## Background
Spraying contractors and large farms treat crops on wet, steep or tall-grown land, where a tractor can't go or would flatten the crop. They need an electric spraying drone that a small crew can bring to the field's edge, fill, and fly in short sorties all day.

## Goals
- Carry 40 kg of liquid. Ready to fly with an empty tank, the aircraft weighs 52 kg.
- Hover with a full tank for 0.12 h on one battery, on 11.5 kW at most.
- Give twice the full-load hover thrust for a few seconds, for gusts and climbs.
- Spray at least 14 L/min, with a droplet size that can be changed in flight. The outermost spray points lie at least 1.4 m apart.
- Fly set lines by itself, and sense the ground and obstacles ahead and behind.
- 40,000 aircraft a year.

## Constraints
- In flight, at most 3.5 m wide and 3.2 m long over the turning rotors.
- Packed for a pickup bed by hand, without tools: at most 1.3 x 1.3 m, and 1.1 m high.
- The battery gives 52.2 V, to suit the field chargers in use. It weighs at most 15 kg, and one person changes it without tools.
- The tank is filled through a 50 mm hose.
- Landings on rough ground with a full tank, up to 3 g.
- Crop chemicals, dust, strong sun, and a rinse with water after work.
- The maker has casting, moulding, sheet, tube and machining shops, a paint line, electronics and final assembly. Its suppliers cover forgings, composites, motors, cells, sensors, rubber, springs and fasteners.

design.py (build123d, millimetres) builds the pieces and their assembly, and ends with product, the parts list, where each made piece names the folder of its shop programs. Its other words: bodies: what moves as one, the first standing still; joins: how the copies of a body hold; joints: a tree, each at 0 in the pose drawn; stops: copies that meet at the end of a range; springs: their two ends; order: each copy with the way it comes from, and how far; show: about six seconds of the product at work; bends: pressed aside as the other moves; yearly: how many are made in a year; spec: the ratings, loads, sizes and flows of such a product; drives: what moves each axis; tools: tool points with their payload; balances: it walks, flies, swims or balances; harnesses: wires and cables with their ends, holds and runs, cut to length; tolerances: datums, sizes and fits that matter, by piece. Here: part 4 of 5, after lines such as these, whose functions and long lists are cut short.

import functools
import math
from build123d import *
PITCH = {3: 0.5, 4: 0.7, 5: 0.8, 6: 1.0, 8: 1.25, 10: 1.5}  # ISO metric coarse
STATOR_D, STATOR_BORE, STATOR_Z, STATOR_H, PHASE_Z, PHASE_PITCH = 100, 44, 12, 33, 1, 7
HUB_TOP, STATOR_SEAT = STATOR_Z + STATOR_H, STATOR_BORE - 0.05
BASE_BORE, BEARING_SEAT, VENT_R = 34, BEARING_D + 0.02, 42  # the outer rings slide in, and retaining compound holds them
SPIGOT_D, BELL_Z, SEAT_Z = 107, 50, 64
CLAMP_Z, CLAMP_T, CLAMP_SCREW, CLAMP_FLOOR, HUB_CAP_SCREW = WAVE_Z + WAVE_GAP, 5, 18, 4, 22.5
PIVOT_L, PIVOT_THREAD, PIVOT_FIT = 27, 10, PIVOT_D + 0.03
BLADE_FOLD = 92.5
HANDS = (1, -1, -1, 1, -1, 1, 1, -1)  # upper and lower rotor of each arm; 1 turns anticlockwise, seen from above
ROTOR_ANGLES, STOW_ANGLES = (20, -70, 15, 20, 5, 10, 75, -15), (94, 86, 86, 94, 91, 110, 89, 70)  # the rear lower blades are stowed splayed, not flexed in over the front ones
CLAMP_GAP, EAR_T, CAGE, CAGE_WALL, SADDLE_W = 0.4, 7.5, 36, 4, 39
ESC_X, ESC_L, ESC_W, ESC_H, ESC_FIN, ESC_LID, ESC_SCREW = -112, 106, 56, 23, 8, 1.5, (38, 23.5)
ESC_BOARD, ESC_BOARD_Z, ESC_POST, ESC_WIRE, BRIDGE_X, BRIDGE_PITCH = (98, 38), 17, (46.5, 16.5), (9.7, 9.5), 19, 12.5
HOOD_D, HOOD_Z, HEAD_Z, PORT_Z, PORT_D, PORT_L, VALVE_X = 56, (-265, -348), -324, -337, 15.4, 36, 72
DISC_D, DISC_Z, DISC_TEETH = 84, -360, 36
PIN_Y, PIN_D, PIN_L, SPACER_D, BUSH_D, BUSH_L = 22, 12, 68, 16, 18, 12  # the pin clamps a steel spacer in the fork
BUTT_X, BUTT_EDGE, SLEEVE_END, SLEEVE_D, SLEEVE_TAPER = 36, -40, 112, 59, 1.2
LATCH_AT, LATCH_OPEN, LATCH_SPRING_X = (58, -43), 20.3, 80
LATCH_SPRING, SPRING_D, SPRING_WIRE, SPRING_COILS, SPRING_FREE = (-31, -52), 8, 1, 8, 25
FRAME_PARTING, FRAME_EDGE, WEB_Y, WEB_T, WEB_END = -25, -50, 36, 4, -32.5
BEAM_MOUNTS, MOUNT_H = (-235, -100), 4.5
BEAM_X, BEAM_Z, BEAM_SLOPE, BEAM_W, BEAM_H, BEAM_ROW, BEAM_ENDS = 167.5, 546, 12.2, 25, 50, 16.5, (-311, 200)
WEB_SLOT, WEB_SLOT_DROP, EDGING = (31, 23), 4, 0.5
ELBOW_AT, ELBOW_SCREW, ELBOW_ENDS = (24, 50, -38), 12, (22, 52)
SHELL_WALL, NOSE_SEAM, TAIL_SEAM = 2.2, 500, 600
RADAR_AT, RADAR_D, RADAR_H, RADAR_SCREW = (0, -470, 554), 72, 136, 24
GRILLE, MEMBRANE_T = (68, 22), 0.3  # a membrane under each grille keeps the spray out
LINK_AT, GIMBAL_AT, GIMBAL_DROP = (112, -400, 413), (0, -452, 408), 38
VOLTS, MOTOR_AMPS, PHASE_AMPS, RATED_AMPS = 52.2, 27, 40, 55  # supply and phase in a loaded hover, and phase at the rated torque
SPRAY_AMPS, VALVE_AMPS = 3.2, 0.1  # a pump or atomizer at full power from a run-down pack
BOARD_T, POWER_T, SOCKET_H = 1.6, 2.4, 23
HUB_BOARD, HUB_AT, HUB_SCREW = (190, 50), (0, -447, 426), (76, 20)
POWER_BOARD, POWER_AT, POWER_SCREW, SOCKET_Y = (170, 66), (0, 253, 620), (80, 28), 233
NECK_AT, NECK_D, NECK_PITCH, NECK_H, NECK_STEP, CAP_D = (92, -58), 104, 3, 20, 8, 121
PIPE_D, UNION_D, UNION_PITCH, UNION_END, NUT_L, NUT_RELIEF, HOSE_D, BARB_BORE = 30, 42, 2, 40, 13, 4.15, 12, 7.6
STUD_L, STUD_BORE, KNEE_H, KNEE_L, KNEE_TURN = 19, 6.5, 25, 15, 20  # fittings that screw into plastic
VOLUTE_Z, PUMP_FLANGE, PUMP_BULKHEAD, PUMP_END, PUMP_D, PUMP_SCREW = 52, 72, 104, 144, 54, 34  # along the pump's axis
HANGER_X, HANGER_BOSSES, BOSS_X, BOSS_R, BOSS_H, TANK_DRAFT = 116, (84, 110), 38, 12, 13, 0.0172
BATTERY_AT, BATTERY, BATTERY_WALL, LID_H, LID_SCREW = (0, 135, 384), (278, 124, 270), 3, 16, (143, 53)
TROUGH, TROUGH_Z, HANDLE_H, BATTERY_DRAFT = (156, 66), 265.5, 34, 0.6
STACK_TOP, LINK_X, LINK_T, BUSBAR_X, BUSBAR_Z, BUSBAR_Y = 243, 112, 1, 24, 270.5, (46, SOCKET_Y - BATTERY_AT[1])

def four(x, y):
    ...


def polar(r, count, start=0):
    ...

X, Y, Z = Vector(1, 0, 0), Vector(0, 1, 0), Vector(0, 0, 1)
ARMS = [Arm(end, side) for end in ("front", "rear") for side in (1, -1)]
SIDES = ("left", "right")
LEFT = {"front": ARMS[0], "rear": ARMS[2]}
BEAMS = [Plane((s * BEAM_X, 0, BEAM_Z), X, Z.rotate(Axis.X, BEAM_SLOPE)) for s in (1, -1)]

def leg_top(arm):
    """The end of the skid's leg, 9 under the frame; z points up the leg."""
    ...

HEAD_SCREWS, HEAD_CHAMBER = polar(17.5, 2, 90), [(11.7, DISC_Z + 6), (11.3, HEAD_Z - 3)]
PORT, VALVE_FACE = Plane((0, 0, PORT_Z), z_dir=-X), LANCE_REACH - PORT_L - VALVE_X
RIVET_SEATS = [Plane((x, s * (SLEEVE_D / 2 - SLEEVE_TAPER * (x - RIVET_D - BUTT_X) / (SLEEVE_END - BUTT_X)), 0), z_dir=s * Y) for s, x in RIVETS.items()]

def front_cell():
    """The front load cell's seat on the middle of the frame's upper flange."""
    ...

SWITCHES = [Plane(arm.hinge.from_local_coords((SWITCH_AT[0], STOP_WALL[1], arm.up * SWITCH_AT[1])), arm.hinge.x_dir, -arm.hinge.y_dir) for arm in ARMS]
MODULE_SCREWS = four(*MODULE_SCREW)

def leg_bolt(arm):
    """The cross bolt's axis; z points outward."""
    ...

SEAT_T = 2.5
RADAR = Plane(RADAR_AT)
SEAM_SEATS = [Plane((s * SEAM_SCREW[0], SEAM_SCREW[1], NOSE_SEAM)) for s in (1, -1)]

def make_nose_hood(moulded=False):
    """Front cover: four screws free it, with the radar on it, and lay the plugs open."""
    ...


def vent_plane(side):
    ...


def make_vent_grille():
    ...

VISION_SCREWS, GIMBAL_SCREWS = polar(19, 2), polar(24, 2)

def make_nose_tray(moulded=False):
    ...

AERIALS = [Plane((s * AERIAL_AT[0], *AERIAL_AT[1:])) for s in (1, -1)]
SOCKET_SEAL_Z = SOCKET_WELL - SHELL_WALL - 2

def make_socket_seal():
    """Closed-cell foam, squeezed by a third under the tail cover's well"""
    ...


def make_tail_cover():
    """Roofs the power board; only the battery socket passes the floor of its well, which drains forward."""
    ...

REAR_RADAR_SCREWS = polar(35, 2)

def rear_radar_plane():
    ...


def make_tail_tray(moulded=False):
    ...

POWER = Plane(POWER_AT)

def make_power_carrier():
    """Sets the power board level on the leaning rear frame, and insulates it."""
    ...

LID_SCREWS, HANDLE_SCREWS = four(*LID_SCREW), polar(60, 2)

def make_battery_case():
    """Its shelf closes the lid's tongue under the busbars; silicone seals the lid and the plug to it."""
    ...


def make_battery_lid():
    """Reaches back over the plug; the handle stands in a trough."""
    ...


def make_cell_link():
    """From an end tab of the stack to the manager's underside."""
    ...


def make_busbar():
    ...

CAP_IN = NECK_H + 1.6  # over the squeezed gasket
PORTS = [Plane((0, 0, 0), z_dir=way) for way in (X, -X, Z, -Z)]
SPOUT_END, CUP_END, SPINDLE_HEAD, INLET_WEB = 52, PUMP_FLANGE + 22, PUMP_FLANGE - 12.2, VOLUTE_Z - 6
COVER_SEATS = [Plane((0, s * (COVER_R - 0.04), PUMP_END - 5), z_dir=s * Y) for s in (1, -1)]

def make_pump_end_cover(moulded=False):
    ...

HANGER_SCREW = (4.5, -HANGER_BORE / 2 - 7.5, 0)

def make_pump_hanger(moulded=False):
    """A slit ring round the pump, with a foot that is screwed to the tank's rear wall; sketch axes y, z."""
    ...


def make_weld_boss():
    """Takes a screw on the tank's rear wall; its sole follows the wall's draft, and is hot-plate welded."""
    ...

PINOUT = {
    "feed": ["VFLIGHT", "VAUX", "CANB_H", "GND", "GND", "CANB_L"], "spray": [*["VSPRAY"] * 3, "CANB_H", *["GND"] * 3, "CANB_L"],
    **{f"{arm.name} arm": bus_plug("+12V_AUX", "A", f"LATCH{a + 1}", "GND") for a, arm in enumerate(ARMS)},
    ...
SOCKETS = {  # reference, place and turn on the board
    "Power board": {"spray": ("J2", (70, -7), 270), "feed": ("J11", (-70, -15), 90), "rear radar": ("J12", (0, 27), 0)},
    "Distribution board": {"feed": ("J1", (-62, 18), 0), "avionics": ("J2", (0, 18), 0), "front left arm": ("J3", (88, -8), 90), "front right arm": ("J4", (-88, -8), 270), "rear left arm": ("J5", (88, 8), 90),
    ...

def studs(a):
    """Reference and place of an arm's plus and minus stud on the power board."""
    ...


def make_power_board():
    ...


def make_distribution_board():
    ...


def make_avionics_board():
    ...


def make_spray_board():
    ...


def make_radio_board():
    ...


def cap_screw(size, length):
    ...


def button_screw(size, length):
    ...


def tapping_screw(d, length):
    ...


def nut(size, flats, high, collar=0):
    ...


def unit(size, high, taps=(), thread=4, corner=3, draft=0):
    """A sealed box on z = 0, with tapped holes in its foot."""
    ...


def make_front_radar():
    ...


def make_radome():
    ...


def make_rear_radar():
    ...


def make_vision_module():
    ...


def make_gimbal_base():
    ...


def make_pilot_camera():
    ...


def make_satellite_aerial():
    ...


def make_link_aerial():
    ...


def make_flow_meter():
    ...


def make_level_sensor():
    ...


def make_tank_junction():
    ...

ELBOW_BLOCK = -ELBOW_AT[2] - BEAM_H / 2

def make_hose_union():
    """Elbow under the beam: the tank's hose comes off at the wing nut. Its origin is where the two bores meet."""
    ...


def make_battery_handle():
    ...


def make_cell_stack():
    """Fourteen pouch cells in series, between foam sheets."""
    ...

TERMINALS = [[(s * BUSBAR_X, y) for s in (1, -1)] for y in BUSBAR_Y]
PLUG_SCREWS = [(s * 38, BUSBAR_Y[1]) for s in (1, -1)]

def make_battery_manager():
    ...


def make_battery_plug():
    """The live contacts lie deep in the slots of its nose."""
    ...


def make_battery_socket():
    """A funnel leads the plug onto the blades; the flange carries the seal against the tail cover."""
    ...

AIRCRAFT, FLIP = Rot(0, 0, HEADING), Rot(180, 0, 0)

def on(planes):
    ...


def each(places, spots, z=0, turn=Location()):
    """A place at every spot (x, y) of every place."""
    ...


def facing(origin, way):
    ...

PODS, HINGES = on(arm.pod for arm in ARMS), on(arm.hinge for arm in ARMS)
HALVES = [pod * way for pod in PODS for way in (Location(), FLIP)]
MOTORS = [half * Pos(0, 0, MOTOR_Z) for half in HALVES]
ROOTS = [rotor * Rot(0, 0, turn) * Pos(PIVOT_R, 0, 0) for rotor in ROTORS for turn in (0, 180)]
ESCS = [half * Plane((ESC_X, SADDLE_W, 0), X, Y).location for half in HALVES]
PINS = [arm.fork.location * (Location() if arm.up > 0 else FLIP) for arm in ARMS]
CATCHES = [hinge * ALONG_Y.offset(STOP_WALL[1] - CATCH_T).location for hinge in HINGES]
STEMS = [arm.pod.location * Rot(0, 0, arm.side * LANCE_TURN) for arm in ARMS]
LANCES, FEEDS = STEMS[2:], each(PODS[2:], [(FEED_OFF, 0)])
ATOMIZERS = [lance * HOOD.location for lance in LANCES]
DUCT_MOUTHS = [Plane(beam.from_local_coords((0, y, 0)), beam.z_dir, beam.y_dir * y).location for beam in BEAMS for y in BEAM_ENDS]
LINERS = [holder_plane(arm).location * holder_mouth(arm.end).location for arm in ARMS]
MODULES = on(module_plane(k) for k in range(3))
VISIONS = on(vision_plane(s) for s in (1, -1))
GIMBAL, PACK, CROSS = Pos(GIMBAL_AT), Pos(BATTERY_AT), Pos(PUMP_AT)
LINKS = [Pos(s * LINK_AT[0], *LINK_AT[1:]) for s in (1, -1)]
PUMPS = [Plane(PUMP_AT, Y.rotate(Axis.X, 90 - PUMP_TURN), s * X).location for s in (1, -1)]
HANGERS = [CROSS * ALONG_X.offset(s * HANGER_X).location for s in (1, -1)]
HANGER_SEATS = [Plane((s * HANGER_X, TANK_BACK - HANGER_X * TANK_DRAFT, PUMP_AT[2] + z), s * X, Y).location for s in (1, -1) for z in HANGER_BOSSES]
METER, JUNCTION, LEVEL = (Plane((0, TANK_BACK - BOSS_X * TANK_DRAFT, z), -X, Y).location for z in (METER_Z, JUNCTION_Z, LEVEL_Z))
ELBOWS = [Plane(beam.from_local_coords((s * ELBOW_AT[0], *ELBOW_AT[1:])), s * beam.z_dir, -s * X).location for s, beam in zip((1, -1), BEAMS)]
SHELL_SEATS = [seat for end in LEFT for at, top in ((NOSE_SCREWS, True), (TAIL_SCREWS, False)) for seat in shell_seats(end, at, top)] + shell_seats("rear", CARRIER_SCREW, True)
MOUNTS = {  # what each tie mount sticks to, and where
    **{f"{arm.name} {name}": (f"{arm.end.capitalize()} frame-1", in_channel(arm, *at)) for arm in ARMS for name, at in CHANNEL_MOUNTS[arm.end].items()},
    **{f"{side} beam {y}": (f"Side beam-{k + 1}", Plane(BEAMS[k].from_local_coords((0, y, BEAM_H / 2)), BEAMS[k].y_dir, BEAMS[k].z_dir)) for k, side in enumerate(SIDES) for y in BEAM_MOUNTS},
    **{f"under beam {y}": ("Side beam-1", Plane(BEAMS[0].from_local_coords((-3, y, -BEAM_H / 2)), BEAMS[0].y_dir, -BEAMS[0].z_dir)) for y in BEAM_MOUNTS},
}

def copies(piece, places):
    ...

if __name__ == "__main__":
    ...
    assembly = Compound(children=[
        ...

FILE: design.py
        *copies(make_pump_end_cover(), PUMPS),  # Pump end cover
        *copies(tapping_screw(2.2, 6.5), [pump * seat.location for pump in PUMPS for seat in COVER_SEATS]),  # End cover screw
        *copies(make_pump_hanger(), HANGERS),  # Pump hanger
        *copies(tapping_screw(2.9, 13), [hanger * facing(HANGER_SCREW, X) for hanger in HANGERS]),  # Hanger screw
        *copies(make_weld_boss(), [at * Rot(0, 0, turn) * Pos(BOSS_X, 0) for at in (METER, JUNCTION, LEVEL) for turn in (0, 180)] + HANGER_SEATS),  # Weld boss
        *copies(tapping_screw(3.9, 13), each(HANGER_SEATS, [(0, 0)], BOSS_H + 4)),  # Hanger foot screw
        AIRCRAFT * METER * make_flow_meter(),  # Flow meter-1

        AIRCRAFT * JUNCTION * make_tank_junction(),  # Tank junction-1
        *copies(tapping_screw(3.9, 13), each([METER, JUNCTION, LEVEL], polar(BOSS_X, 2), BOSS_H + 3)),  # Meter screw
        AIRCRAFT * LEVEL * make_level_sensor(),  # Level sensor-1
        *copies(make_hose_union(), ELBOWS),  # Hose union
        *copies(cap_screw(4, 30), each(on(BEAMS), [(0, ELBOW_AT[1] + s * ELBOW_SCREW) for s in (1, -1)], ELBOW_AT[2] - ELBOW_BLOCK, FLIP)),  # Union screw

        AIRCRAFT * make_nose_tray(),  # Nose tray-1
        AIRCRAFT * make_nose_hood(),  # Nose hood-1
        AIRCRAFT * make_tail_tray(),  # Tail tray-1
        AIRCRAFT * make_tail_cover(),  # Tail cover-1
        *copies(button_screw(4, 8), on(seat.offset(SEAT_T) for seat in SHELL_SEATS)),  # Shell screw
        *copies(tapping_screw(2.9, 9.5), on(at.offset(SEAT_T) for at in SEAM_SEATS)),  # Seam screw
        *copies(make_vent_grille(), on(vent_plane(s).offset(MEMBRANE_T) for s in (1, -1))),  # Vent grille
        *copies(unit(GRILLE, MEMBRANE_T), on(vent_plane(s) for s in (1, -1))),  # Vent membrane
        AIRCRAFT * RADAR.location * make_front_radar(),  # Front radar-1
        AIRCRAFT * RADAR.location * make_radome(),  # Radome-1
        AIRCRAFT * rear_radar_plane().location * make_rear_radar(),  # Rear radar-1
        *copies(button_screw(4, 8), each([RADAR.location], polar(RADAR_SCREW, 3, 90), -SHELL_WALL, FLIP) + each([rear_radar_plane().location], REAR_RADAR_SCREWS, -SHELL_WALL, FLIP)),  # Radar screw
        *copies(make_vision_module(), VISIONS),  # Vision module
        *copies(button_screw(4, 8), each(VISIONS, VISION_SCREWS, -SHELL_WALL, FLIP)),  # Vision screw
        AIRCRAFT * GIMBAL * make_gimbal_base(),  # Gimbal base-1
        AIRCRAFT * GIMBAL * Pos(0, 0, -GIMBAL_DROP) * make_pilot_camera(),  # Pilot camera-1
        *copies(button_screw(4, 8), each([GIMBAL], GIMBAL_SCREWS, SHELL_WALL)),  # Gimbal screw
        *copies(make_satellite_aerial(), on(AERIALS)),  # Satellite aerial
        *copies(nut(10, 16, 5), each(on(AERIALS), [(0, 0)], -SHELL_WALL, FLIP)),  # Satellite aerial nut
        *copies(make_link_aerial(), LINKS),  # Link aerial
        *copies(nut(6, 10, 3.2), each(LINKS, [(0, 0)], SHELL_WALL)),  # Link aerial nut
        AIRCRAFT * Pos(HUB_AT) * make_distribution_board(),  # Distribution board-1
        AIRCRAFT * MODULES[0] * make_spray_board(),  # Spray board-1
        AIRCRAFT * MODULES[1] * make_avionics_board(),  # Avionics board-1
        AIRCRAFT * MODULES[2] * make_radio_board(),  # Radio board-1
        *copies(button_screw(3, 6), each(MODULES, MODULE_SCREWS, BOARD_T)),  # Module screw
        AIRCRAFT * make_power_carrier(),  # Power carrier-1
        AIRCRAFT * POWER.location * make_power_board(),  # Power board-1
        *copies(tapping_screw(2.9, 9.5), each([Pos(HUB_AT)], four(*HUB_SCREW), BOARD_T) + each([POWER.location], four(*POWER_SCREW), POWER_T)),  # Board screw
        AIRCRAFT * Pos(0, SOCKET_Y, POWER_AT[2] + POWER_T) * make_battery_socket(),  # Battery socket-1
        AIRCRAFT * Pos(0, SOCKET_Y, SOCKET_SEAL_Z) * make_socket_seal(),  # Socket seal-1

        AIRCRAFT * PACK * make_battery_case(),  # Battery case-1
        AIRCRAFT * PACK * make_cell_stack(),  # Cell stack-1
        *copies(make_cell_link(), each([PACK], polar(LINK_X, 2), STACK_TOP)),  # Cell link
        AIRCRAFT * PACK * make_battery_manager(),  # Battery manager-1
        *copies(make_busbar(), each([PACK], TERMINALS[0], BUSBAR_Z)),  # Busbar
        AIRCRAFT * PACK * make_battery_plug(),  # Battery plug-1
        *copies(button_screw(5, 10), each([PACK], TERMINALS[0] + TERMINALS[1], BUSBAR_Z + 3)),  # Busbar screw
        AIRCRAFT * PACK * make_battery_lid(),  # Battery lid-1
        AIRCRAFT * PACK * make_battery_handle(),  # Battery handle-1
        *copies(button_screw(5, 10), each([PACK], HANDLE_SCREWS, TROUGH_Z - BATTERY_WALL, FLIP)),  # Handle screw
        *copies(tapping_screw(3.9, 13), each([PACK], LID_SCREWS, BATTERY[2] + 3)),  # Lid screw
        *copies(button_screw(4, 20), each([PACK], PLUG_SCREWS, BATTERY[2] + LID_H)),  # Plug screw
    ])


# ---------------------------------------------------------------- the product
def made(material, finish, *names, **more):
    return {name: {"folder": name.lower().replace(" ", "_"), "material": material, "finish": finish, **more} for name in names}


def standard(size, *names, finish="stainless steel"):
    return {name: {"bought": size, "finish": finish} for name in names}


def bought(name, what, finish, grams, material="PA6", **more):
    return {name: {"bought": what, "finish": finish, "material": material, "grams": grams, **more}}


def thread(male, d, start, end, pitch=None):
    return {"male": male, "d": d, "pitch": pitch or PITCH[d], "from": list(start), "to": list(end)}


def taps(spots, size, z0, z1):
    return [thread(False, size, (x, y, z0), (x, y, z1)) for x, y in spots]


GREY, DARK, BLACK, METAL = "#a9b1b8 plastic", "#45474c plastic", "#202124 plastic", "#34353a paint"
LIFT_MOTOR = "frameless brushless outrunner motor 10033, 48 rpm/V, 52 V 4000 W, sensorless"
SMALL_MOTOR = "sealed brushless {} motor 41 x 38 with driver and Hall sensors, 52 V 150 W"
COUPLING = "magnetic coupling 0.3 N m, outer rotor and encapsulated inner rotor"
GIMBAL_UNIT = "pilot camera on a tilt gimbal motor with magnetic encoder, 12 V 4 W"

PIECES = {
    **made("aluminium A380", METAL, "Front frame", "Rear frame", "Root sleeve", "Arm latch", "Blade clamp", "Motor base", "Motor bell", *(f"Leg socket {arm.name}" for arm in ARMS)),
    **made("aluminium A380", "#6b6e74 paint", "Motor bracket", "Controller case"),
    **made("aluminium 6063-T6", "#3d3a38 paint", "Side beam"),
    **made("aluminium 6061-T6", METAL, "Skid", "Cross bar"),
    **made("aluminium 6061-T6", "aluminium", "Lance stem"),
    **made("aluminium 5052-H32", "aluminium", "Controller lid"),
    **made("stainless steel 303", "stainless steel", "Motor shaft", "Hinge spacer"),
    **made("stainless steel 316", "stainless steel", "Feed pipe"),
    **made("stainless steel 304", "stainless steel", "Latch spring"),
    **made("sintered stainless steel", "stainless steel", "Latch catch"),
    **made("copper", "copper", "Busbar", "Cell link"),
    **made("PA6-GF30", DARK, "Motor guard", "Cooling cover", "Hub cap", "Lance shell", "Lance cover", "Battery rail left", "Battery rail right"),
    **made("PA6-GF30", BLACK, "Blade ccw", "Blade cw", "Blade core ccw", "Blade core cw", "Cross bar tee", "Tee strap", "Front holder left", "Front holder right", "Rear holder left", "Rear holder right"),
    **made("PP-GF30", BLACK, "Atomizer head", "Atomizer disc", "Disc cover", "Pump casing", "Pump cup", "Pump impeller", "Pump housing", "Pump end cover", "Pump hanger", "Strainer cap"),
    **made("PP-GF30", BLACK, "Strainer cross", threads=[thread(True, UNION_D, port.z_dir * 26, port.z_dir * (UNION_END - 1.5), UNION_PITCH) for port in PORTS]),
    **made("PP-GF30", BLACK, "Union nut", threads=[thread(False, UNION_D, (0, 0, UNION_END - NUT_L), (0, 0, UNION_END - NUT_RELIEF - 0.3), UNION_PITCH)]),
    **made("HDPE", "#eef1f3 plastic", "Tank"),
    **made("HDPE", "#eef1f3 plastic", "Filler neck", threads=[thread(True, NECK_D, (0, 0, NECK_STEP), (0, 0, NECK_H - 1.5), NECK_PITCH)]),
    **made("HDPE", "#eef1f3 plastic", "Weld boss", "Tank outlet"),
    **made("PP", DARK, "Tank cap", threads=[thread(False, NECK_D, (0, 0, 3), (0, 0, CAP_IN - NUT_RELIEF - 0.3), NECK_PITCH)]),
    **made("PP", BLACK, "Filler sieve"),
    **made("ASA", GREY, "Nose hood", "Nose tray", "Tail cover", "Tail tray", "Radome"),
    **made("ASA", DARK, "Vent grille"),
    **made("PC-ABS V0", DARK, "Battery case", "Power carrier"),
    **made("PC-ABS V0", GREY, "Battery lid"),
    **made("PC", "clear", "Arm light lens"),
    **made("TPU", DARK, "Spike"),
    **made("rubber EPDM", "black rubber", "Controller grommet", "Duct grommet", "Stem plug", "Cap gasket"),
    **made("foam", "black rubber", "Socket seal"),
    **made("FR4", "green plastic", "Controller board", "Power board", "Distribution board", "Avionics board", "Spray board", "Radio board"),
    **standard("ISO4762 M5x45", "Leg bolt"), **standard("ISO4762 M6x35", "Beam screw"), **standard("ISO7089 M6", "Beam washer"), **standard("ISO4762 M5x12", "Socket screw", "Motor screw"),
    **standard("ISO4762 M4x30", "Union screw"), **standard("ISO4762 M4x20", "Front cell screw"), **standard("ISO4762 M4x16", "Load cell screw", "Bracket screw"), **standard("ISO4762 M4x12", "Clamp screw"),
    **standard("ISO4762 M3x35", "Guard screw"), **standard("ISO4762 M3x30", "Controller screw"),
    **standard("ISO7380 M5x10", "Busbar screw", "Handle screw"), **standard("ISO7380 M4x20", "Plug screw"), **standard("ISO7380 M5x12", "Catch screw"), **standard("ISO7380 M4x10", "Holder screw"),
    **standard("ISO7380 M4x8", "Rail screw", "Shell screw", "Radar screw", "Vision screw", "Gimbal screw"),
    **standard("ISO7380 M3x8", "Cover screw", "Atomizer screw", "Pump motor screw"), **standard("ISO7380 M3x6", "Module screw", "Hub cap screw", "Stem screw"), **standard("ISO7380 M3x12", "Switch screw"),
    **standard("TAPPING 3.9x19", "Tee screw"), **standard("TAPPING 3.9x13", "Meter screw", "Hanger foot screw", "Lid screw"),
    **standard("TAPPING 2.9x16", "Pump screw"), **standard("TAPPING 2.9x13", "Hanger screw"), **standard("TAPPING 2.9x9.5", "Lance screw", "Board screw", "Seam screw"), **standard("TAPPING 2.2x6.5", "End cover screw"),
    **standard("ISO7040 M10", "Hinge nut"), **standard("ISO7040 M5", "Leg nut", "Disc nut"), **standard("ISO4035 M10", "Satellite aerial nut"), **standard("ISO4035 M6", "Link aerial nut"),
    **standard("ISO2338 5x30", "Latch pin"), **standard("ISO2338 8x32", "Beam dowel"), **standard("ISO7089 M10", "Hinge washer"), **standard("ISO7089 M4", "Ear washer"), **standard("BEARING 6805", "Bearing outer ring", "Bearing inner ring"),  # sealed
    **standard("ORING 29.5x3", "Union O-ring", finish="black rubber"), **standard("ORING 52x2", "Pump O-ring", finish="black rubber"),
    **bought("Circlip", "circlip DIN 471 25 x 1.2", "stainless steel", 2, "stainless spring steel 301", flexible=True),
    **bought("Hinge pin", "low-head shoulder screw 12 x 68, M10", "stainless steel", 78, "stainless steel 420", threads=[thread(True, 10, (0, 0, -PIN_L), (0, 0, -PIN_L - 16))]),
    **bought("Tube rivet", "sealed blind rivet 4 x 12, grip 5 to 6.5", "stainless steel", 1.2, "stainless steel 304", set=True),
    **bought("Feed elbow", "compression elbow, pipe 10 to hose 12", GREY, 7, "PP"),
    **bought("Feed coupling", "compression coupling, pipe 10 to hose 12", GREY, 4, "PP"),
    **bought("Pivot bolt", "low-head shoulder screw 10 x 27 (+0.1), M8, thread lock", "stainless steel", 26, "stainless steel 420", threads=[thread(True, 8, (0, 0, -PIVOT_L), (0, 0, -PIVOT_L - PIVOT_THREAD))]),
    **bought("Wave washer", "wave spring washer 22 x 30 x 0.6, three waves, 2.2 high when free", "stainless steel", 1.5, "stainless spring steel 301", flexible=True),
    **bought("Holder liner", "self-adhesive EPDM strip 22 x 4, 70 Shore A, 107 long", "black rubber", 11, "rubber EPDM"),
    **bought("Web edging", "nylon grommet edging, 85 long", BLACK, 0.3),
    **bought("Spike rivet", "nylon push rivet 5, grip 4", BLACK, 0.3),
    **bought("Pump elbow", "swivel hose elbow 12 with clamp nut, M10 stud with sealing ring", BLACK, 9, "PP", threads=[thread(True, 10, (0, 0, SPOUT_END), (0, 0, SPOUT_END - STUD_L))]),
    **bought("Battery handle", "bridge handle, 120 between M5 inserts", GREY, 55, "PA6-GF30", threads=taps(HANDLE_SCREWS, 5, TROUGH_Z, TROUGH_Z + 9)),
    **bought("Tie mount", "self-adhesive cable tie mount 12.5 x 12.5", BLACK, 0.4),
    **bought("Vent membrane", "waterproof vent membrane 68 x 22 on nylon mesh, rim adhesive on both sides", BLACK, 0.4),
    **bought("Hinge bush", "flanged bronze-backed PTFE bush 16 x 18 x 12, tin-plated", "zinc steel", 7, "phosphor bronze"),
    **bought("Thermal pad", "thermal gap filler, dispensed 38 x 26 x 1.6, cures and bonds in place, 3 W/mK", "grey rubber", 5, "silicone"),
    **bought("Friction washer", "PTFE washer 10.2 x 31 x 1", "white plastic", 1.5, "PTFE"),
    **bought("Front arm tube", "carbon fibre tube 50 x 46 x 680 with an outer glass ply", "#34353a plastic", 320, "carbon fibre"),
    **bought("Rear arm tube", "carbon fibre tube 50 x 46 x 666 with an outer glass ply", "#34353a plastic", 312, "carbon fibre"),
    **bought("Stator", LIFT_MOTOR, "copper", 900, "electrical steel M270-35A"),
    **bought("Magnet ring", LIFT_MOTOR, "#74767b paint", 390, "mild steel S235"),
    **bought("Atomizer motor", SMALL_MOTOR.format("atomizer"), METAL, 110, "aluminium 6061-T6", threads=taps(HEAD_SCREWS, 3, HEAD_Z, HEAD_Z + 7)),
    **bought("Atomizer rotor", SMALL_MOTOR.format("atomizer"), "stainless steel", 45, "stainless steel 316", threads=[thread(True, 5, (0, 0, DISC_Z - 3), (0, 0, DISC_Z - 11))]),
    **bought("Pump motor", SMALL_MOTOR.format("pump"), METAL, 110, "aluminium 6061-T6", threads=taps(HEAD_SCREWS, 3, PUMP_BULKHEAD + 3, PUMP_BULKHEAD + 10)),
    **bought("Pump rotor", SMALL_MOTOR.format("pump"), "stainless steel", 42, "stainless steel 316"),
    **bought("Drive magnet", COUPLING, "stainless steel", 70, "mild steel S235"),
    **bought("Impeller magnet", COUPLING, BLACK, 40, "PP"),
    **bought("Pump spindle", "headed ceramic pump spindle 6 x 30", "white plastic", 4, "ceramic"),
    **bought("Impeller bush", "flanged carbon bush 6 x 8.5 x 24", BLACK, 1.4, "carbon"),
    **bought("Union ring", "plain retaining ring 30 x 1.5", "stainless steel", 5, "stainless spring steel 301", flexible=True),
    **bought("Solenoid valve", "solenoid valve DN6, 52 V 5 W, FKM seals, M10 stud with sealing ring", BLACK, 60, "PP", threads=[thread(True, 10, (VALVE_FACE, 0, PORT_Z), (VALVE_FACE + STUD_L, 0, PORT_Z))]),
    **bought("Strainer mesh", "strainer tube 25 x 68, 50 mesh", "stainless steel", 10, "stainless steel 316"),
    **bought("Cap vent", "push-in umbrella vent valve 16, opens at 0.3 kPa", "black rubber", 1, "rubber FKM"),
    **bought("Flow meter", "twin electromagnetic flow meter, 12 V 2 W", BLACK, 160, "PP"),
    **bought("Tank junction", "sealed junction box, three plugs and two leads", BLACK, 50),
    **bought("Level sensor", "capacitive level sensor, 12 V 0.1 W", BLACK, 15),
    **bought("Hose union", "hose elbow 12 with wing nut", BLACK, 25, "PP"),
    **bought("Front load cell", "bending-beam load cell 100 kg, long grooved button", "aluminium", 50, "aluminium 7075-T6"),
    **bought("Rear load cell", "bending-beam load cell 50 kg, grooved button", "aluminium", 48, "aluminium 7075-T6"),
    **bought("Arm switch", "flush inductive proximity switch, 3 mm on all metals, NPN, 12 V 0.1 W", BLACK, 4),
    **bought("Front radar", "phased-array radar, 12 V 11 W", "#7d8388 paint", 380, "aluminium A380", threads=taps(polar(RADAR_SCREW, 3, 90), 4, 0, 7.5)),
    **bought("Rear radar", "phased-array radar, 12 V 8 W", GREY, 220, "ASA", threads=taps(REAR_RADAR_SCREWS, 4, 0, 7.5)),
    **bought("Vision module", "sealed stereo camera with lamp, 12 V 5.5 W", BLACK, 45, threads=taps(VISION_SCREWS, 4, 0, 7.5)),
    **bought("Gimbal base", GIMBAL_UNIT, DARK, 55, threads=taps(GIMBAL_SCREWS, 4, 0, -7.5)),
    **bought("Pilot camera", GIMBAL_UNIT, "#7d8388 plastic", 45),
    **bought("Satellite aerial", "RTK GNSS antenna with M10 stud", GREY, 25, "ASA", threads=[thread(True, 10, (0, 0, 0), (0, 0, -10))]),
    **bought("Link aerial", "2.4 and 5.8 GHz whip antenna with M6 stud", DARK, 12, threads=[thread(True, 6, (0, 0, 0), (0, 0, 8))]),
    **bought("Cell stack", "lithium battery, 14 pouch cells in series with nickel tabs and a tap lead, 52.2 V 30 Ah", "aluminium", 10400, "aluminium 1050-H14"),
    **bought("Battery manager", "14S battery protection module with balancing, CAN, thermistors, precharge, power switch and 500 A fuse", "green plastic", 520, "FR4", threads=taps(TERMINALS[0], 5, BUSBAR_Z, BUSBAR_Z - 8)),
    **bought("Battery plug", "blade plug 60 V 300 A, shrouded spring contacts that float 1 mm, two data contacts", BLACK, 80, threads=taps(TERMINALS[1], 5, BUSBAR_Z, BUSBAR_Z - 7.5) + taps(PLUG_SCREWS, 4, BUSBAR_Z, BUSBAR_Z - 6)),
    **bought("Battery socket", "blade socket 60 V 300 A", BLACK, 110),
}


def of(name, k, per=1):
    """The copies that belong to unit k, where each unit has so many."""
    return [f"{name}-{k * per + i + 1}" for i in range(per)]


def one(name, k=0):
    return f"{name}-{k + 1}"


def kit(k, counts):
    return [copy for name, per in counts.items() for copy in of(name, k, per)]


def tube(a):
    return one(f"{ARMS[a].end.capitalize()} arm tube", a % 2)


def blade(b, piece="Blade"):
    return one(f"{piece} {'ccw' if HANDS[b // 2] > 0 else 'cw'}", b // 4 * 2 + b % 2)


def axis(place, way=Z):
    return (place * Pos(way)).position - place.position


def point(place, *at):
    return (place * Pos(*at)).position


ROTOR_NAMES = [f"{arm.name} {level} rotor" for arm in ARMS for level in ("upper", "lower")]
BLADE_NAMES = [f"{rotor[:-6]} blade {k}" for rotor in ROTOR_NAMES for k in (1, 2)]
BODIES, JOINS, JOINTS, STOPS, DRIVES, SPRINGS, BENDS = {"frame": ["Front frame-1"]}, [], [], [], [], [], []


def hinge(name, base, place, **more):
    JOINTS.append({"name": name, "type": "hinge", "on": base, "moves": name, "at": place.position, "axis": axis(place), **more})


def stowed(a):
    """Rotors and blades of an arm, turned back along it."""
    pose = {ROTOR_NAMES[m]: STOW_ANGLES[m] - ROTOR_ANGLES[m] for m in (2 * a, 2 * a + 1)}
    return pose | {BLADE_NAMES[4 * a + i]: -90 if i % 2 else 90 for i in range(4)}


for a, arm in enumerate(ARMS):
    name, latch, rear = f"{arm.name} arm", f"{arm.name} latch", a - 2
    BODIES[name] = [tube(a), *kit(a, {"Root sleeve": 1, "Tube rivet": 2, "Hinge bush": 2, "Latch pin": 1, "Latch spring": 1, "Motor bracket": 2, "Ear washer": 2, "Bracket screw": 6, "Motor guard": 2, "Guard screw": 4, "Controller case": 2,
                                      "Controller lid": 2, "Controller board": 2, "Thermal pad": 2, "Controller grommet": 2, "Arm light lens": 2, "Controller screw": 8, "Motor base": 2, "Motor screw": 8, "Stator": 2,
                                      "Bearing outer ring": 4, "Lance stem": 1, "Stem screw": 1})]
    BODIES[latch] = of("Arm latch", a)
    first = stowed(rear) | {f"{ARMS[rear].name} latch": LATCH_OPEN, f"{ARMS[rear].name} arm": ARMS[rear].fold} if rear >= 0 else stowed(a + 2)
    hinge(name, "frame", arm.fork.location, range=[0, arm.fold], after=first | stowed(a) | {latch: LATCH_OPEN}, holds_by=[one("Arm latch", a), one("Latch catch", a)])
    hinge(latch, name, HINGES[a] * Pos(*LATCH_AT), range=[0, LATCH_OPEN])
    frame, liner = one(f"{arm.end.capitalize()} frame"), one("Holder liner", a)
    BENDS.append([liner, tube(a)])  # the latch holds the arm open, the liner holds it folded
    STOPS += [{"joint": name, "at": 0, "between": [one("Root sleeve", a), frame]}, {"joint": name, "at": arm.fold, "between": [tube(a), liner]},
              {"joint": latch, "at": 0, "between": [one("Arm latch", a), frame]}, {"joint": latch, "at": LATCH_OPEN, "between": [one("Arm latch", a), one("Root sleeve", a)]}]
    SPRINGS.append({"copy": one("Latch spring", a), "from": [name, point(HINGES[a], LATCH_SPRING_X, LATCH_SPRING[0])], "to": [latch, point(HINGES[a], LATCH_SPRING_X, LATCH_SPRING[1])]})
    JOINS += [[tube(a), one("Root sleeve", a), "glue"], [one("Latch pin", a), one("Root sleeve", a), "press"], [one("Lance stem", a), one("Motor bracket", 2 * a + 1), "glue"],
              [liner, one(f"{arm.end.capitalize()} holder {SIDES[a % 2]}"), "glue"], [one("Web edging", a), frame, "glue"], [one("Duct grommet", a), one("Side beam", a // 2), "glue"],
              *([bush, one("Root sleeve", a), "press"] for bush in of("Hinge bush", a, 2)), *([half, tube(a), "clamp"] for half in of("Motor bracket", a, 2)),
              [one("Cross bar", a // 2), one("Cross bar tee", a), "glue"], *([one(half, a), one("Skid", a % 2), "clamp"] for half in ("Cross bar tee", "Tee strap"))]
    if rear < 0:
        BODIES[name] += kit(a, {"Spike": 1, "Spike rivet": 1})
        JOINS += [[one("Spike", a), one("Lance stem", a), "press"], [one("Spike rivet", a), one("Lance stem", a), "snap"]]
    else:
        disc = f"{SIDES[rear]} atomizer"
        BODIES[name] += kit(rear, {"Feed pipe": 1, "Feed elbow": 1, "Feed coupling": 1, "Stem plug": 1, "Lance shell": 1, "Lance cover": 1, "Lance screw": 4, "Atomizer head": 1, "Atomizer motor": 1, "Atomizer screw": 2, "Solenoid valve": 1})
        BODIES[disc] = kit(rear, {"Atomizer rotor": 1, "Atomizer disc": 1, "Disc cover": 1, "Disc nut": 1})
        hinge(disc, name, ATOMIZERS[rear] * Pos(0, 0, HEAD_Z))
        DRIVES.append({"joint": disc, "by": [one("Atomizer motor", rear), one("Atomizer rotor", rear)], "rated": 0.1, "peak": 0.25, "speed": 84000})
        JOINS += [[one("Disc cover", rear), one("Atomizer disc", rear), "weld"],  # the weld is ultrasonic
                  [one("Stem plug", rear), one("Lance stem", a), "press"], [one("Feed pipe", rear), one("Stem plug", rear), "press"],
                  *([one(fitting, rear), one("Feed pipe", rear), "crimp"] for fitting in ("Feed elbow", "Feed coupling"))]  # their nuts close a ferrule on the pipe
    for m in (2 * a, 2 * a + 1):
        rotor = ROTOR_NAMES[m]
        BODIES[rotor] = kit(m, {"Motor bell": 1, "Magnet ring": 1, "Motor shaft": 1, "Circlip": 1, "Bearing inner ring": 2, "Cooling cover": 1, "Cover screw": 2, "Blade clamp": 1, "Clamp screw": 2,
                                "Friction washer": 4, "Wave washer": 2, "Pivot bolt": 2}) + kit(a, {"Hub cap": 1, "Hub cap screw": 2}) * (m % 2 == 0)
        hinge(rotor, name, MOTORS[m] * Pos(0, 0, HUB_TOP / 2))
        DRIVES.append({"joint": rotor, "by": [one("Stator", m), one("Magnet ring", m)], "rated": 11, "peak": 18, "speed": 15000})
        JOINS += [[one("Stator", m), one("Motor base", m), "glue"], [one("Magnet ring", m), one("Motor bell", m), "glue"], [one("Motor shaft", m), one("Motor bell", m), "press"],
                  *([race, one("Motor base", m), "glue"] for race in of("Bearing outer ring", m, 2)), *([race, one("Motor shaft", m), "press"] for race in of("Bearing inner ring", m, 2)),
                  *([one(inset, m), one("Controller case", m), "glue"] for inset in ("Controller board", "Thermal pad", "Arm light lens", "Controller grommet", "Controller lid"))]
        for b in (2 * m, 2 * m + 1):
            BODIES[BLADE_NAMES[b]] = [blade(b), blade(b, "Blade core")]
            JOINS.append([*BODIES[BLADE_NAMES[b]], "overmould"])
            hinge(BLADE_NAMES[b], rotor, ROOTS[b] * Pos(0, 0, (SEAT_Z + CLAMP_Z) / 2), range=[-BLADE_FOLD, BLADE_FOLD], holds_by=[one("Friction washer", 2 * b + 1), blade(b)])
            STOPS += [{"joint": BLADE_NAMES[b], "at": end, "between": [blade(b), one("Blade clamp", m)]} for end in (-BLADE_FOLD, BLADE_FOLD)]

for p, side in enumerate(SIDES):
    BODIES[f"{side} pump"] = kit(p, {"Pump rotor": 1, "Drive magnet": 1, "Impeller magnet": 1, "Pump impeller": 1, "Impeller bush": 1})  # two rotors that magnets lock together, as one body
    hinge(f"{side} pump", "frame", PUMPS[p] * Pos(0, 0, PUMP_BULKHEAD))
    DRIVES.append({"joint": f"{side} pump", "by": [one("Pump motor", p), one("Pump rotor", p)], "rated": 0.12, "peak": 0.25, "speed": 60000})
    JOINS += [[one(first, p), one(second, p), how] for first, second, how in (
        ("Drive magnet", "Pump rotor", "glue"), ("Impeller magnet", "Pump impeller", "weld"), ("Pump spindle", "Pump cup", "press"),
        ("Impeller bush", "Pump impeller", "press"), ("Pump hanger", "Pump housing", "clamp"))]  # the weld is ultrasonic
    JOINS += [[one("Cell link", p), "Cell stack-1", "solder"], [one("Cell link", p), "Battery manager-1", "solder"]]
    JOINS += [[one("Vent grille", p), one("Vent membrane", p), "glue"], [one("Vent membrane", p), "Nose hood-1", "glue"], ["Tank-1", one("Rear load cell", p), "rests"]]
JOINS += [*([boss, "Tank-1", "weld"] for boss in ["Filler neck-1", "Tank outlet-1", *of("Weld boss", 0, 10)]), ["Tank-1", "Front load cell-1", "rests"], ["Cap vent-1", "Tank cap-1", "snap"], ["Filler sieve-1", "Tank-1", "rests"],
          ["Radome-1", "Front radar-1", "glue"], ["Battery socket-1", "Power board-1", "solder"],
          ["Cell stack-1", "Battery case-1", "glue"], ["Battery manager-1", "Cell stack-1", "glue"], ["Battery lid-1", "Battery case-1", "glue"], ["Battery plug-1", "Battery case-1", "glue"],
          ["Battery case-1", "Battery rail left-1", "snap"]]  # the battery stands on the ledges of both rails, under the left one's latch
# Tank, battery, cap, sieve and strainer come off by hand; they belong to the frame's body, without joints of their own
JOINS += [[one("Beam dowel", k), ("Front frame-1", "Rear frame-1")[k // 2 % 2], "press"] for k in range(8)]
JOINS += [[one("Tie mount", k), base, "glue"] for k, (base, _) in enumerate(MOUNTS.values())]
BODIES["camera tilt"] = ["Pilot camera-1"]
hinge("camera tilt", "frame", GIMBAL * facing((20, 0, -GIMBAL_DROP), X), range=[0, 90])
DRIVES.append({"joint": "camera tilt", "by": ["Gimbal base-1", "Pilot camera-1"], "rated": 0.03, "peak": 0.06, "speed": 90})


def put(what, way=None, travel=60):
    what = [what] if isinstance(what, str) else what
    return {"put": what} if way is None else {"put": what, "from": way, "travel": travel}


def group(name, *steps):
    return {"group": name, "steps": list(steps)}


def led(what, *moves):
    """A step whose way is several straight moves, from its place outward."""
    return {"put": [what], "path": list(moves)}


def motor_steps(m):
    up, out, a = axis(MOTORS[m]), axis(ESCS[m]), m // 2
    races = lambda k: [one("Bearing outer ring", 2 * m + k), one("Bearing inner ring", 2 * m + k)]
    stem = [put(one("Lance stem", a), -up, 180), put(one("Stem screw", a), axis(MOTORS[m], X))]
    stem += [put(one("Stem plug", a - 2), -up), put(one("Feed pipe", a - 2), -up, 200), put(one("Feed elbow", a - 2), -up)] * (a > 1)
    return [group(f"bell {m}", put(one("Motor bell", m)), put(one("Magnet ring", m), -up), put(one("Motor shaft", m), up, 80), put(races(1), -up), put(one("Cooling cover", m), up), put(of("Cover screw", m, 2), up)),
            group(f"motor {m}", put(one("Motor base", m)), put(one("Stator", m), up), put(f"@bell {m}", up, 80), put(races(0), -up), put(one("Circlip", m), -up),
                  put(one("Motor bracket", m), -up), put(of("Motor screw", m, 4), -up), *stem * (m % 2)),
            group(f"controller {m}", put(one("Controller case", m)), put(one("Thermal pad", m), -out), put(one("Controller board", m), -out), put(one("Controller grommet", m), -out), put(one("Arm light lens", m), axis(ESCS[m], -X)),
                  put(one("Controller lid", m), -out))]


def arm_steps(a):
    arm, pair = ARMS[a], (2 * a, 2 * a + 1)
    pin, back = axis(PINS[a]), -arm.hinge.y_dir
    return [*(step for m in pair for step in motor_steps(m)),
            group(f"arm {a}", put(one("Root sleeve", a)), put(one("Hinge bush", 2 * a), pin), put(one("Hinge bush", 2 * a + 1), -pin), put(one("Hinge spacer", a), pin, 70),
                  put(tube(a), arm.hinge.x_dir, 90), *(put(one("Tube rivet", 2 * a + k), axis(HINGES[a], seat.z_dir), 20) for k, seat in enumerate(RIVET_SEATS)),
                  put(f"@motor {2 * a + 1}", -arm.pod.z_dir), put(of("Ear washer", a, 2), arm.pod.z_dir), put(f"@motor {2 * a}", arm.pod.z_dir),
                  *(put(of("Bracket screw", m, 3), axis(MOTORS[m]), 120) for m in pair),
                  *(put(f"@controller {m}", axis(ESCS[m])) for m in pair), *(put(of("Controller screw", m, 4), axis(ESCS[m])) for m in pair)),
            put(f"@arm {a}", arm.fork.x_dir, 80), put(one("Hinge pin", a), pin, 100), put(one("Hinge washer", a), -pin, 25), put(one("Hinge nut", a), -pin, 25), put(one("Latch catch", a), pin), put(of("Catch screw", a, 2), back, 25),
            put(one("Latch spring", a), back), put(one("Arm latch", a), back), put(one("Latch pin", a), pin), put(one("Arm switch", a), SWITCHES[a].z_dir, 20), put(of("Switch screw", a, 2), back, 25)]


def lance_steps(k):
    up, across = axis(LANCES[k]), axis(LANCES[k], Y)
    return [group(f"disc {k}", put(one("Atomizer disc", k)), put(one("Disc cover", k), up)),
            group(f"atomizer {k}", put(one("Atomizer head", k)), put([one("Atomizer motor", k), one("Atomizer rotor", k)], up), put(of("Atomizer screw", k, 2), -up)),
            put(one("Feed coupling", k), -up), put(one("Lance shell", k), -across), put(f"@atomizer {k}", across), put(one("Solenoid valve", k), axis(LANCES[k], -X), 25),
            put(one("Lance cover", k), across), put(of("Lance screw", k, 4), across), put(f"@disc {k}", -up), put(one("Disc nut", k), -up)]


def blade_steps(m):
    up, washers = axis(MOTORS[m]), of("Friction washer", m, 4)
    return [*(group(f"blade {b}", put(blade(b, "Blade core")), put(blade(b), up)) for b in (2 * m, 2 * m + 1)),
            put(washers[::2], up), put(f"@blade {2 * m}", up), put(f"@blade {2 * m + 1}", up), put(washers[1::2], up), put(of("Wave washer", m, 2), up),
            put(one("Blade clamp", m), up, 90), put(of("Pivot bolt", m, 2), up), put(of("Clamp screw", m, 2), up)]


def pump_steps(p):
    out = axis(PUMPS[p])
    return [group(f"impeller {p}", put(one("Pump impeller", p)), put(one("Impeller bush", p), -out), put(one("Impeller magnet", p), out)),
            group(f"pump {p}", put(one("Pump housing", p)), put(one("Pump hanger", p), out), put([one("Pump motor", p), one("Pump rotor", p)], out, 70), put(of("Pump motor screw", p, 2), -out),
                  put(one("Drive magnet", p), -out), put(one("Pump cup", p), -out), put(f"@impeller {p}", -out), put(one("Pump spindle", p), -out), put(one("Pump O-ring", p), -out),
                  put(one("Pump casing", p), -out), put(of("Pump screw", p, 4), -out), put(one("Pump end cover", p), out), put(one("Pump elbow", p), axis(PUMPS[p], X)),
                  *(put(one("End cover screw", 2 * p + k), axis(PUMPS[p], seat.z_dir), 15) for k, seat in enumerate(COVER_SEATS)),
                  put(one("Union nut", p), -out), put(one("Union ring", p), -out), put(one("Union O-ring", p), -out))]


def skid_steps(k):
    steps = [put(one("Skid", k))]
    for a in (k, k + 2):
        steps += [put(one(f"Leg socket {ARMS[a].name}"), leg_top(ARMS[a]).z_dir), put(one("Leg bolt", a), leg_bolt(ARMS[a]).z_dir), put(one("Leg nut", a), -leg_bolt(ARMS[a]).z_dir, 15)]
    return group(f"skid {k}", *steps)


SHELL_SCREWS = [led(one("Shell screw", k), seat.z_dir * 8, Z * math.copysign(90, seat.z_dir.Z)) for k, seat in enumerate(SHELL_SEATS)]
ORDER = [  # screws into metal go in with medium thread lock
    *(group(f"beam {k}", put(one("Side beam", k)), *(put(one("Duct grommet", g), axis(DUCT_MOUTHS[g])) for g in (2 * k, 2 * k + 1))) for k in (0, 1)),
    put("Front frame-1"), put("@beam 0", X), put("@beam 1", -X), put("Rear frame-1", -LEFT["rear"].frame.y_dir, 80),
    *(put(of(what, k, count), out) for k, out in enumerate((X, -X)) for what, count in (("Beam washer", 8), ("Beam screw", 8), ("Beam dowel", 4))), *(put(one("Web edging", a), -arm.frame.y_dir, 100) for a, arm in enumerate(ARMS)),
    *(put(one("Tie mount", k), plane.z_dir, 30) for k, (_, plane) in enumerate(MOUNTS.values())),
    skid_steps(0), skid_steps(1), *(group(f"bar {k}", put(one("Cross bar", k)), put(one("Cross bar tee", 2 * k), X), put(one("Cross bar tee", 2 * k + 1), -X)) for k in (0, 1)),
    group("landing gear", put("@skid 0"), put("@bar 0", -X), put("@bar 1", -X), put("@skid 1", -X), *(put(what, arm.side * X) for a, arm in enumerate(ARMS) for what in (one("Tee strap", a), of("Tee screw", a, 2)))),
    put("@landing gear", -Z), *(put(of("Socket screw", a, 3), arm.flange(0, 0, False).z_dir, 15) for a, arm in enumerate(ARMS)),
    *(step for k, (side, out) in enumerate(zip(SIDES, (X, -X))) for step in (
        put(one(f"Front holder {side}"), out), put(one(f"Rear holder {side}"), out), put(of("Holder screw", k, 4), out), put(one(f"Battery rail {side}"), -out), put(of("Rail screw", k, 3), -out),
        put(one("Rear load cell", k), Z), put(of("Load cell screw", k, 2), BEAMS[k].z_dir), put(one("Hose union", k), -Z), put(of("Union screw", k, 2), -BEAMS[k].z_dir))),
    *(put(one("Holder liner", a), axis(LINERS[a]), 30) for a in range(4)), put("Front load cell-1", Z), put(of("Front cell screw", 0, 2), front_cell().z_dir),
    put(["Spray board-1", "Avionics board-1", "Radio board-1"], axis(MODULES[0]), 90), put(of("Module screw", 0, 12), axis(MODULES[0])),
    put("Power carrier-1", Z), *SHELL_SCREWS[8:], group("power board", put("Power board-1"), put("Battery socket-1", Z)), put("@power board", Z), put(of("Board screw", 1, 4), Z), put("Socket seal-1", Z),
    *(step for a in range(4) for step in arm_steps(a)),
    group("nose tray", put("Nose tray-1"), *(step for k in (0, 1) for step in (put(one("Vision module", k), axis(VISIONS[k])), put(of("Vision screw", k, 2), -axis(VISIONS[k]), 15))),
          put(["Gimbal base-1", "Pilot camera-1"], -Z), put(of("Gimbal screw", 0, 2), Z), put(of("Link aerial", 0, 2), -Z), put(of("Link aerial nut", 0, 2), Z),
          put("Distribution board-1", Z, 90), put(of("Board screw", 0, 4), Z)),
    put("@nose tray", -Y, 120), *SHELL_SCREWS[2:4],
    *(step for m in range(8) for step in blade_steps(m)), *(put(what, axis(PODS[a])) for a in range(4) for what in (one("Hub cap", a), of("Hub cap screw", a, 2))),
    *(step for a in (0, 1) for step in (put(one("Spike", a), -axis(PODS[a])), put(one("Spike rivet", a), axis(STEMS[a], Y), 20))),
    *lance_steps(0), *lance_steps(1),
    *(put(what, axis(HALVES[m], Y), 90) for m in range(8) for what in (one("Motor guard", m), of("Guard screw", m, 2))),
    group("tail tray", put("Tail tray-1"), put("Rear radar-1", rear_radar_plane().z_dir), put(["Radar screw-4", "Radar screw-5"], -rear_radar_plane().z_dir, 15)), put("@tail tray", -Z, 100), *SHELL_SCREWS[6:8],
    group("tail cover", put("Tail cover-1"), put(of("Satellite aerial", 0, 2), Z), put(of("Satellite aerial nut", 0, 2), -Z)), put("@tail cover", Z, 90), *SHELL_SCREWS[4:6],
    group("hood", put("Nose hood-1"), put(of("Vent membrane", 0, 2), Z), put(of("Vent grille", 0, 2), Z), put("Front radar-1", Z), put(of("Radar screw", 0, 3), -Z), put("Radome-1", Z, 100)), put("@hood", Z, 90),
    *SHELL_SCREWS[:2], put(of("Seam screw", 0, 2), Z),
    *pump_steps(0), *pump_steps(1),
    group("tank cap", put("Tank cap-1"), put("Cap vent-1", -Z)),
    group("tank", put("Tank-1"), put("Filler neck-1", Z), put(of("Weld boss", 0, 10), Y), put("Tank outlet-1", -Z), put("Union nut-3", -Z), put("Union ring-3", -Z), put("Union O-ring-3", -Z),
          put("Strainer cross-1", -Z), put("@pump 0", X), put("@pump 1", -X),
          put("Strainer mesh-1", -Z, 80), put("Union O-ring-4", -Z), put("Strainer cap-1", -Z), put("Union nut-4", -Z), put(["Flow meter-1", "Tank junction-1", "Level sensor-1"], Y),
          put(of("Meter screw", 0, 6) + of("Hanger foot screw", 0, 4) + of("Hanger screw", 0, 2), Y), put("Filler sieve-1", Z, 70), put("Cap gasket-1", Z), put("@tank cap", Z)),
    put("@tank", Z, 620),
    group("cells", put("Cell stack-1"), put(of("Cell link", 0, 2), Z), put("Battery manager-1", Z)),
    group("lid", put("Battery lid-1"), put("Battery handle-1", Z), put(of("Handle screw", 0, 2), -Z)),
    group("battery", put("Battery case-1"), put("@cells", Z, 280), put("Battery plug-1", -Z), put(of("Busbar", 0, 2), Z), put(of("Busbar screw", 0, 4), Z),
          put("@lid", Z), put(of("Lid screw", 0, 4), Z), put(of("Plug screw", 0, 2), Z)),
    put("@battery", Z, 340),
]


def turning(turns):
    """Each rotor its own way, with the pumps and atomizers."""
    rotors = {name: 360 * turns * hand * (-1 if m % 2 else 1) for m, (name, hand) in enumerate(zip(ROTOR_NAMES, HANDS))}
    return rotors | {f"{side} {what}": 720 * turns for side in SIDES for what in ("pump", "atomizer")}

SHOW = [{"move": turning(5) | {"camera tilt": 80}, "seconds": 4, "steady": True},
        {"move": {name: turning(5).get(name, 0) + angle for a in range(4) for name, angle in stowed(a).items()} | {f"{arm.name} latch": LATCH_OPEN for arm in ARMS} | {"camera tilt": 0}, "seconds": 1},
        *({"move": {f"{arm.name} arm": arm.fold for arm in pair}, "seconds": 1.2} for pair in (ARMS[:2], ARMS[2:]))]

# ---------------------------------------------------------------- wiring and hoses
# VBAT, 52.2 V from the battery through its switch and 500 A fuse, 230 A in hover: power board, an AWG8 pair to each arm, sealed splices, and a plug for each controller (27 A, 80 A for seconds).
# VSPRAY, behind a 20 A fuse on the power board, 13 A at most: spray board, and from there behind four 5 A fuses each pump, and each atomizer with its valve.
# VFLIGHT and VAUX, each behind a 2 A fuse of its own: 12 V rails of 1 A. From VFLIGHT the radio; from VAUX the camera and arm switches, each radar, and the vision modules.
# The flight computer draws through a diode from the radio's rail and through another from the camera's, so that no one fuse or converter stops it.
# CAN A commands the controllers, which stop when it falls silent; CAN B joins battery, modules and sensors. Both run at 250 kbit/s, which bears the arms' 2 m stubs.
POD_LENGTHS = [90, 45, 58] * 2  # from the splice to the two plugs of each controller
LENGTHS = {
    "front left arm": [52, 50, 810, 865, 120, 115, 80, *POD_LENGTHS], "front right arm": [50, 52, 775, 858, 120, 115, 80, *POD_LENGTHS],
    "rear left arm": [52, 50, 735, 30, 175, 145, 685, 135, 95, 495, *POD_LENGTHS], "rear right arm": [50, 52, 735, 31, 175, 145, 685, 135, 290, 495, *POD_LENGTHS], "left pump hose": [113],
    "left tank hose": [185], "left arm hose": [995], "left lance hose": [146], "left valve lead": [55], "left satellite aerial": [1075], "left link aerial": [270], "left vision": [150],
    "left load cell": [340, 140, 71], "right pump hose": [113], "right tank hose": [185], "right arm hose": [995], "right lance hose": [146], "right valve lead": [55],
    "right satellite aerial": [910], "right link aerial": [170], "right vision": [150], "right load cell": [445, 140, 71], "front load cell": [225], "nose feed": [1030], "rear radar": [180],
    "spray feed": [1080], "avionics link": [125], "radio link": [135], "pilot camera": [220], "front radar": [175], "tank cable": [360, 140, 245], "left pump lead": [67, 296],
    "right pump lead": [67, 296], "flow meter lead": [125], "level sensor lead": [278], "cell taps": [31], "battery data": [70],
    **{f"{rotor} {what}": lengths for rotor in ROTOR_NAMES for what, lengths in (("phases", [34, 76]), ("supply", [12, 14, 36]))},
}
HARNESSES = []
LANES = {"power": (4.2, 3.6), "signal": (-5.4, 4.2), "trunk": (-2.5, -6), "coax": (5, -6)}  # side by side in the beam's duct
COLOURS = ["red", "black", "yellow", "green", "white", "blue", "brown", "grey", "orange", "violet"]


def harness(name, after, ends, holds, *runs, **content):
    """Each end or hold of a run is followed by the next of the harness's free lengths."""
    lengths = iter(LENGTHS[name])
    cut = lambda run: [item for step in run[:-1] for item in ([step, next(lengths)] if isinstance(step, str) else [step])] + run[-1:]
    HARNESSES.append({"name": name, "after": after, "ends": ends, "holds": holds, "runs": [cut(run) for run in runs], **content})


def plug(board, socket, **more):
    return {"board": f"{board} board-1", "ref": SOCKETS[f"{board} board"][socket][0], "keyed": "length and coloured sleeve", **more}


def lead(copy, place, at, out, by="lead", **more):
    return {"on": copy, "by": by, "at": point(place, *at), "out": axis(place, out), **more}


def tie(mount, across):
    plane = MOUNTS[mount][1]
    return {"tie": one("Tie mount", list(MOUNTS).index(mount)), "at": plane.offset(MOUNT_H + across / 2).origin, "along": plane.x_dir}


def loose(at, along):
    return {"at": Vector(at), "along": Vector(along).normalized()}


def cable(start, end, nets, mm2=0.14, amps=0.1, pins=None):
    """Pin to pin, or between these pairs of pins; the supply cores carry the amps."""
    pins = pins or [(k + 1, k + 1) for k in range(len(nets))]
    return {"kind": f"{len(nets)}x{mm2} twisted-pair PUR cable", "from": start, "to": end,
            "cores": [[net, str(a), str(b), colour, amps if net.startswith(("+", "VAUX", "VFLIGHT", "VSPRAY", "GND")) else 0.02] for net, (a, b), colour in zip(nets, pins, COLOURS)]}


def hose(name, after, start, end, *way, holds={}):
    """Ends at the mouths of its fittings; the length that their nuts grip is left out"""
    harness(name, after, {"in": start, "out": end}, holds, ["in", *way, "out"], cables=[{"kind": "translucent PU hose 12x8", "d": HOSE_D, "from": "in", "to": "out"}])


def link(name, after, start, end, nets, *way, holds={}, **size):
    harness(name, after, {"a": start, "b": end}, holds, ["a", *way, "b"], cables=[cable("a", "b", nets, **size)])


def in_fork(arm, *points):
    """Points from the hinge pin: outward, toward the middle, up."""
    return [arm.fork.from_local_coords((x, y, z * arm.up)) for x, y, z in points]


def on_beam(k, x, y, z):
    return BEAMS[k].from_local_coords((x * ARMS[k].side, y, z))


def duct(k, lane):
    """From the rear frame's web to the front frame's."""
    x, z = LANES[lane]
    through = lambda arm: in_fork(arm, (BEAM_X + 1 - abs(arm.fork.origin.X) + x, WEB_Y - WEB_T, z - WEB_SLOT_DROP * LEFT[arm.end].up))[0]
    return [through(ARMS[k + 2]), *(on_beam(k, x, y, z) for y in (BEAM_ENDS[1] - 8, 0, BEAM_ENDS[0] + 8)), through(ARMS[k])]


def way(*points, side=1):
    return [Vector(side * x, y, z) for x, y, z in points]


def before(board, socket, *outs):
    """Points in front of a module's socket."""
    return [point(MODULES[("Spray", "Avionics", "Radio").index(board)], *SOCKETS[f"{board} board"][socket][1], out) for out in outs]


ESC_PLUGS = {"power": ("XT90", (-25, SADDLE_W + ESC_WIRE[1], -ESC_WIRE[0])), "bus": ("M5 3", (-4, 61, -3))}  # between the cage and the guard
ESC_LEADS = [("VBAT", "power.1", "AWG10 silicone red", MOTOR_AMPS), ("GND", "power.2", "AWG10 silicone black", MOTOR_AMPS),
             ("CANA_H", "bus.1", "AWG26 silicone yellow", 0.02), ("CANA_L", "bus.2", "AWG26 silicone green", 0.02), ("GND", "bus.3", "AWG26 silicone white", 0.02)]


def inline(m, kind, mate, out):
    by, at = ESC_PLUGS[kind]
    return {"by": by, "mates": mate, "body": f"{ARMS[m // 2].name} arm", "at": point(HALVES[m], *at), "out": axis(HALVES[m], out), "row": axis(HALVES[m]), "after": f"@controller {m}"}


def arm_harness(a):
    arm, k, rear = ARMS[a], a % 2, a > 1
    back, front, pod, name, nets = ARMS[k + 2], ARMS[k], PODS[a], f"{arm.name} arm", PINOUT[f"{arm.name} arm"]
    x = sum(at[0] for _, at in studs(a)) / 2
    ends = {**{pole: {"board": "Power board-1", "ref": ref, "by": "ring M5", "out": Y, "after": f"@arm {a}"} for pole, (ref, _) in zip(("plus", "minus"), studs(a))},
            "nose": plug("Distribution", name, after="@nose tray"), "switch": lead(one("Arm switch", a), SWITCHES[a].location, (-5, 0, 3.5), -X),
            "splice": {"by": "splice", "body": name, "at": point(pod, -75, 0, 9), "along": arm.pod.x_dir}}
    holds = {"pair": loose((x, 326, 606), -Z), "fork": tie(f"{arm.name} fork", 12.8)}
    runs = [["plus", "pair"], ["minus", "pair"], ["fork", point(HINGES[a], BUTT_X, 0, 7 * arm.up), point(pod, -400, 0, 8), "splice"]]
    wires = [[net, f"{pole}.1", f"splice.{pin}", f"AWG8 silicone {COLOURS[pin - 1]}", 2 * MOTOR_AMPS] for net, pole, pin in (("VBAT", "plus", 1), ("GND", "minus", 2))]
    cables = [cable("nose", "splice", [net for net, *_ in ESC_LEADS[2:]], pins=[(3, 3), (4, 4), (6, 5)], amps=0.02), cable("nose", "switch", [nets[0], nets[1], nets[4]], pins=[(1, 1), (2, 2), (5, 3)], amps=0.02)]
    if rear:
        lance, spray = LANCES[k], PINOUT[f"{SIDES[k]} atomizer"]
        ends |= {"spray": plug("Spray", f"{SIDES[k]} atomizer", after=f"@arm {a}"), "atomizer": lead(one("Atomizer motor", k), ATOMIZERS[k], (-20.5, 0, HEAD_Z + 31), -X, "Nano-Fit 4", row=axis(lance, Y), fitted_in_place=True)}
        holds |= {"edge": tie(f"{front.name} duct", 8.5), "tube": loose(point(pod, -105, 0, 9), arm.pod.x_dir)}
        runs[2][-1:] = ["tube", "splice"]
        runs += [["pair", Vector(x + arm.side * 12, 305, 574), *in_fork(arm, (-80, -4, 12)), "fork"], ["switch", *in_fork(arm, (-70, -36, -16), (-84, -12, -4), (-64, 0, 6)), "fork"],
                 ["fork", *duct(k, "signal"), "edge"],
                 ["edge", *way((105, -420, 488), side=arm.side), "nose"], ["edge", *way((120, -392, 500), side=arm.side), *way((0, -402, 500)) * k, *before("Spray", f"{SIDES[k]} atomizer", 45), "spray"],
                 ["tube", point(pod, -35, 0, 16), point(pod, -5, 0, 14), point(pod, 10, 0, -4), point(pod, 5.3, 0, -34), point(pod, 5.3, 0, -170), point(lance, 4, 0, -215), point(lance, 55, 0, -255), "atomizer"]]
        cables += [cable("spray", "atomizer", spray, 0.34, SPRAY_AMPS + VALVE_AMPS)]
    else:
        holds |= {"edge": tie(f"{arm.name} edge", 7)}
        runs += [["pair", Vector(x + arm.side * 10, 295, 568), *in_fork(back, (-125, 8, -8), (-70, 4, -8)), *duct(k, "power"), "fork"],
                 ["fork", *in_fork(arm, (-62, 12, 6), (-92, -8, -10)), "edge"], ["switch", *in_fork(arm, (-55, -38, -14), (-86, -20, -18)), "edge"], ["edge", "nose"]]
    for level, m, s in (("upper", 2 * a, 1), ("lower", 2 * a + 1, -1)):
        half = HALVES[m]
        ends |= {f"{level} {kind}": inline(m, kind, f"{ROTOR_NAMES[m]} supply.{kind}", X) for kind in ESC_PLUGS}
        holds[level] = loose(point(half, 5, 23, 2 * s), axis(half, Vector(-1, -1, 0)))
        runs += [["splice", point(half, -30, 8, 9 * s), level], [level, point(half, 10, 38, -5), f"{level} power"], [level, point(half, 13, 36, 6), point(half, 27, 50, 2), f"{level} bus"]]
        wires += [[net, f"splice.{pin}", f"{level} {contact}", *size] for pin, (net, contact, *size) in enumerate(ESC_LEADS, 1)]
    harness(name, f"@motor {2 * a + 1}", ends, holds, *runs, wires=wires, cables=cables)


def controller_harnesses(m):
    """Both leads are soldered and sealed in the grommet before the lid goes on, and plugged on the pod."""
    half, rotor, grommet = HALVES[m], ROTOR_NAMES[m], one("Controller grommet", m)
    pads = lambda ref: {"board": one("Controller board", m), "ref": ref, "out": axis(half, X)}
    seal = lambda s: {"seal": {"by": grommet, "at": point(half, ESC_X + ESC_L / 2, SADDLE_W + ESC_WIRE[1], s * ESC_WIRE[0]), "along": axis(half, X)}}
    bullets = lead(one("Stator", m), MOTORS[m], (0, VENT_R, PHASE_Z), -Z, "bullet", row=axis(half, X), pitch=PHASE_PITCH, mm2=6, amps=RATED_AMPS, after=f"@controller {m}")
    harness(f"{rotor} phases", grommet, {"bridge": pads("J2"), "stator": bullets}, seal(1), ["bridge", "seal", point(half, -16, 45, 12), "stator"],
            wires=[[f"PHASE_{p}", f"bridge.{k}", f"stator.{k}", "AWG10 silicone black", PHASE_AMPS] for k, p in enumerate("UVW", 1)])
    plugs = {kind: inline(m, kind, f"{ARMS[m // 2].name} arm.{('upper', 'lower')[m % 2]} {kind}", -X) for kind in ESC_PLUGS}
    harness(f"{rotor} supply", grommet, {"pads": pads("J1"), **plugs}, seal(-1), ["pads", "seal", "power"], ["seal", "bus"],
            wires=[[net, f"pads.{pin}", contact, *size] for pin, (net, contact, *size) in enumerate(ESC_LEADS, 1)])


for a in range(4):
    arm_harness(a)
for m in range(8):
    controller_harnesses(m)
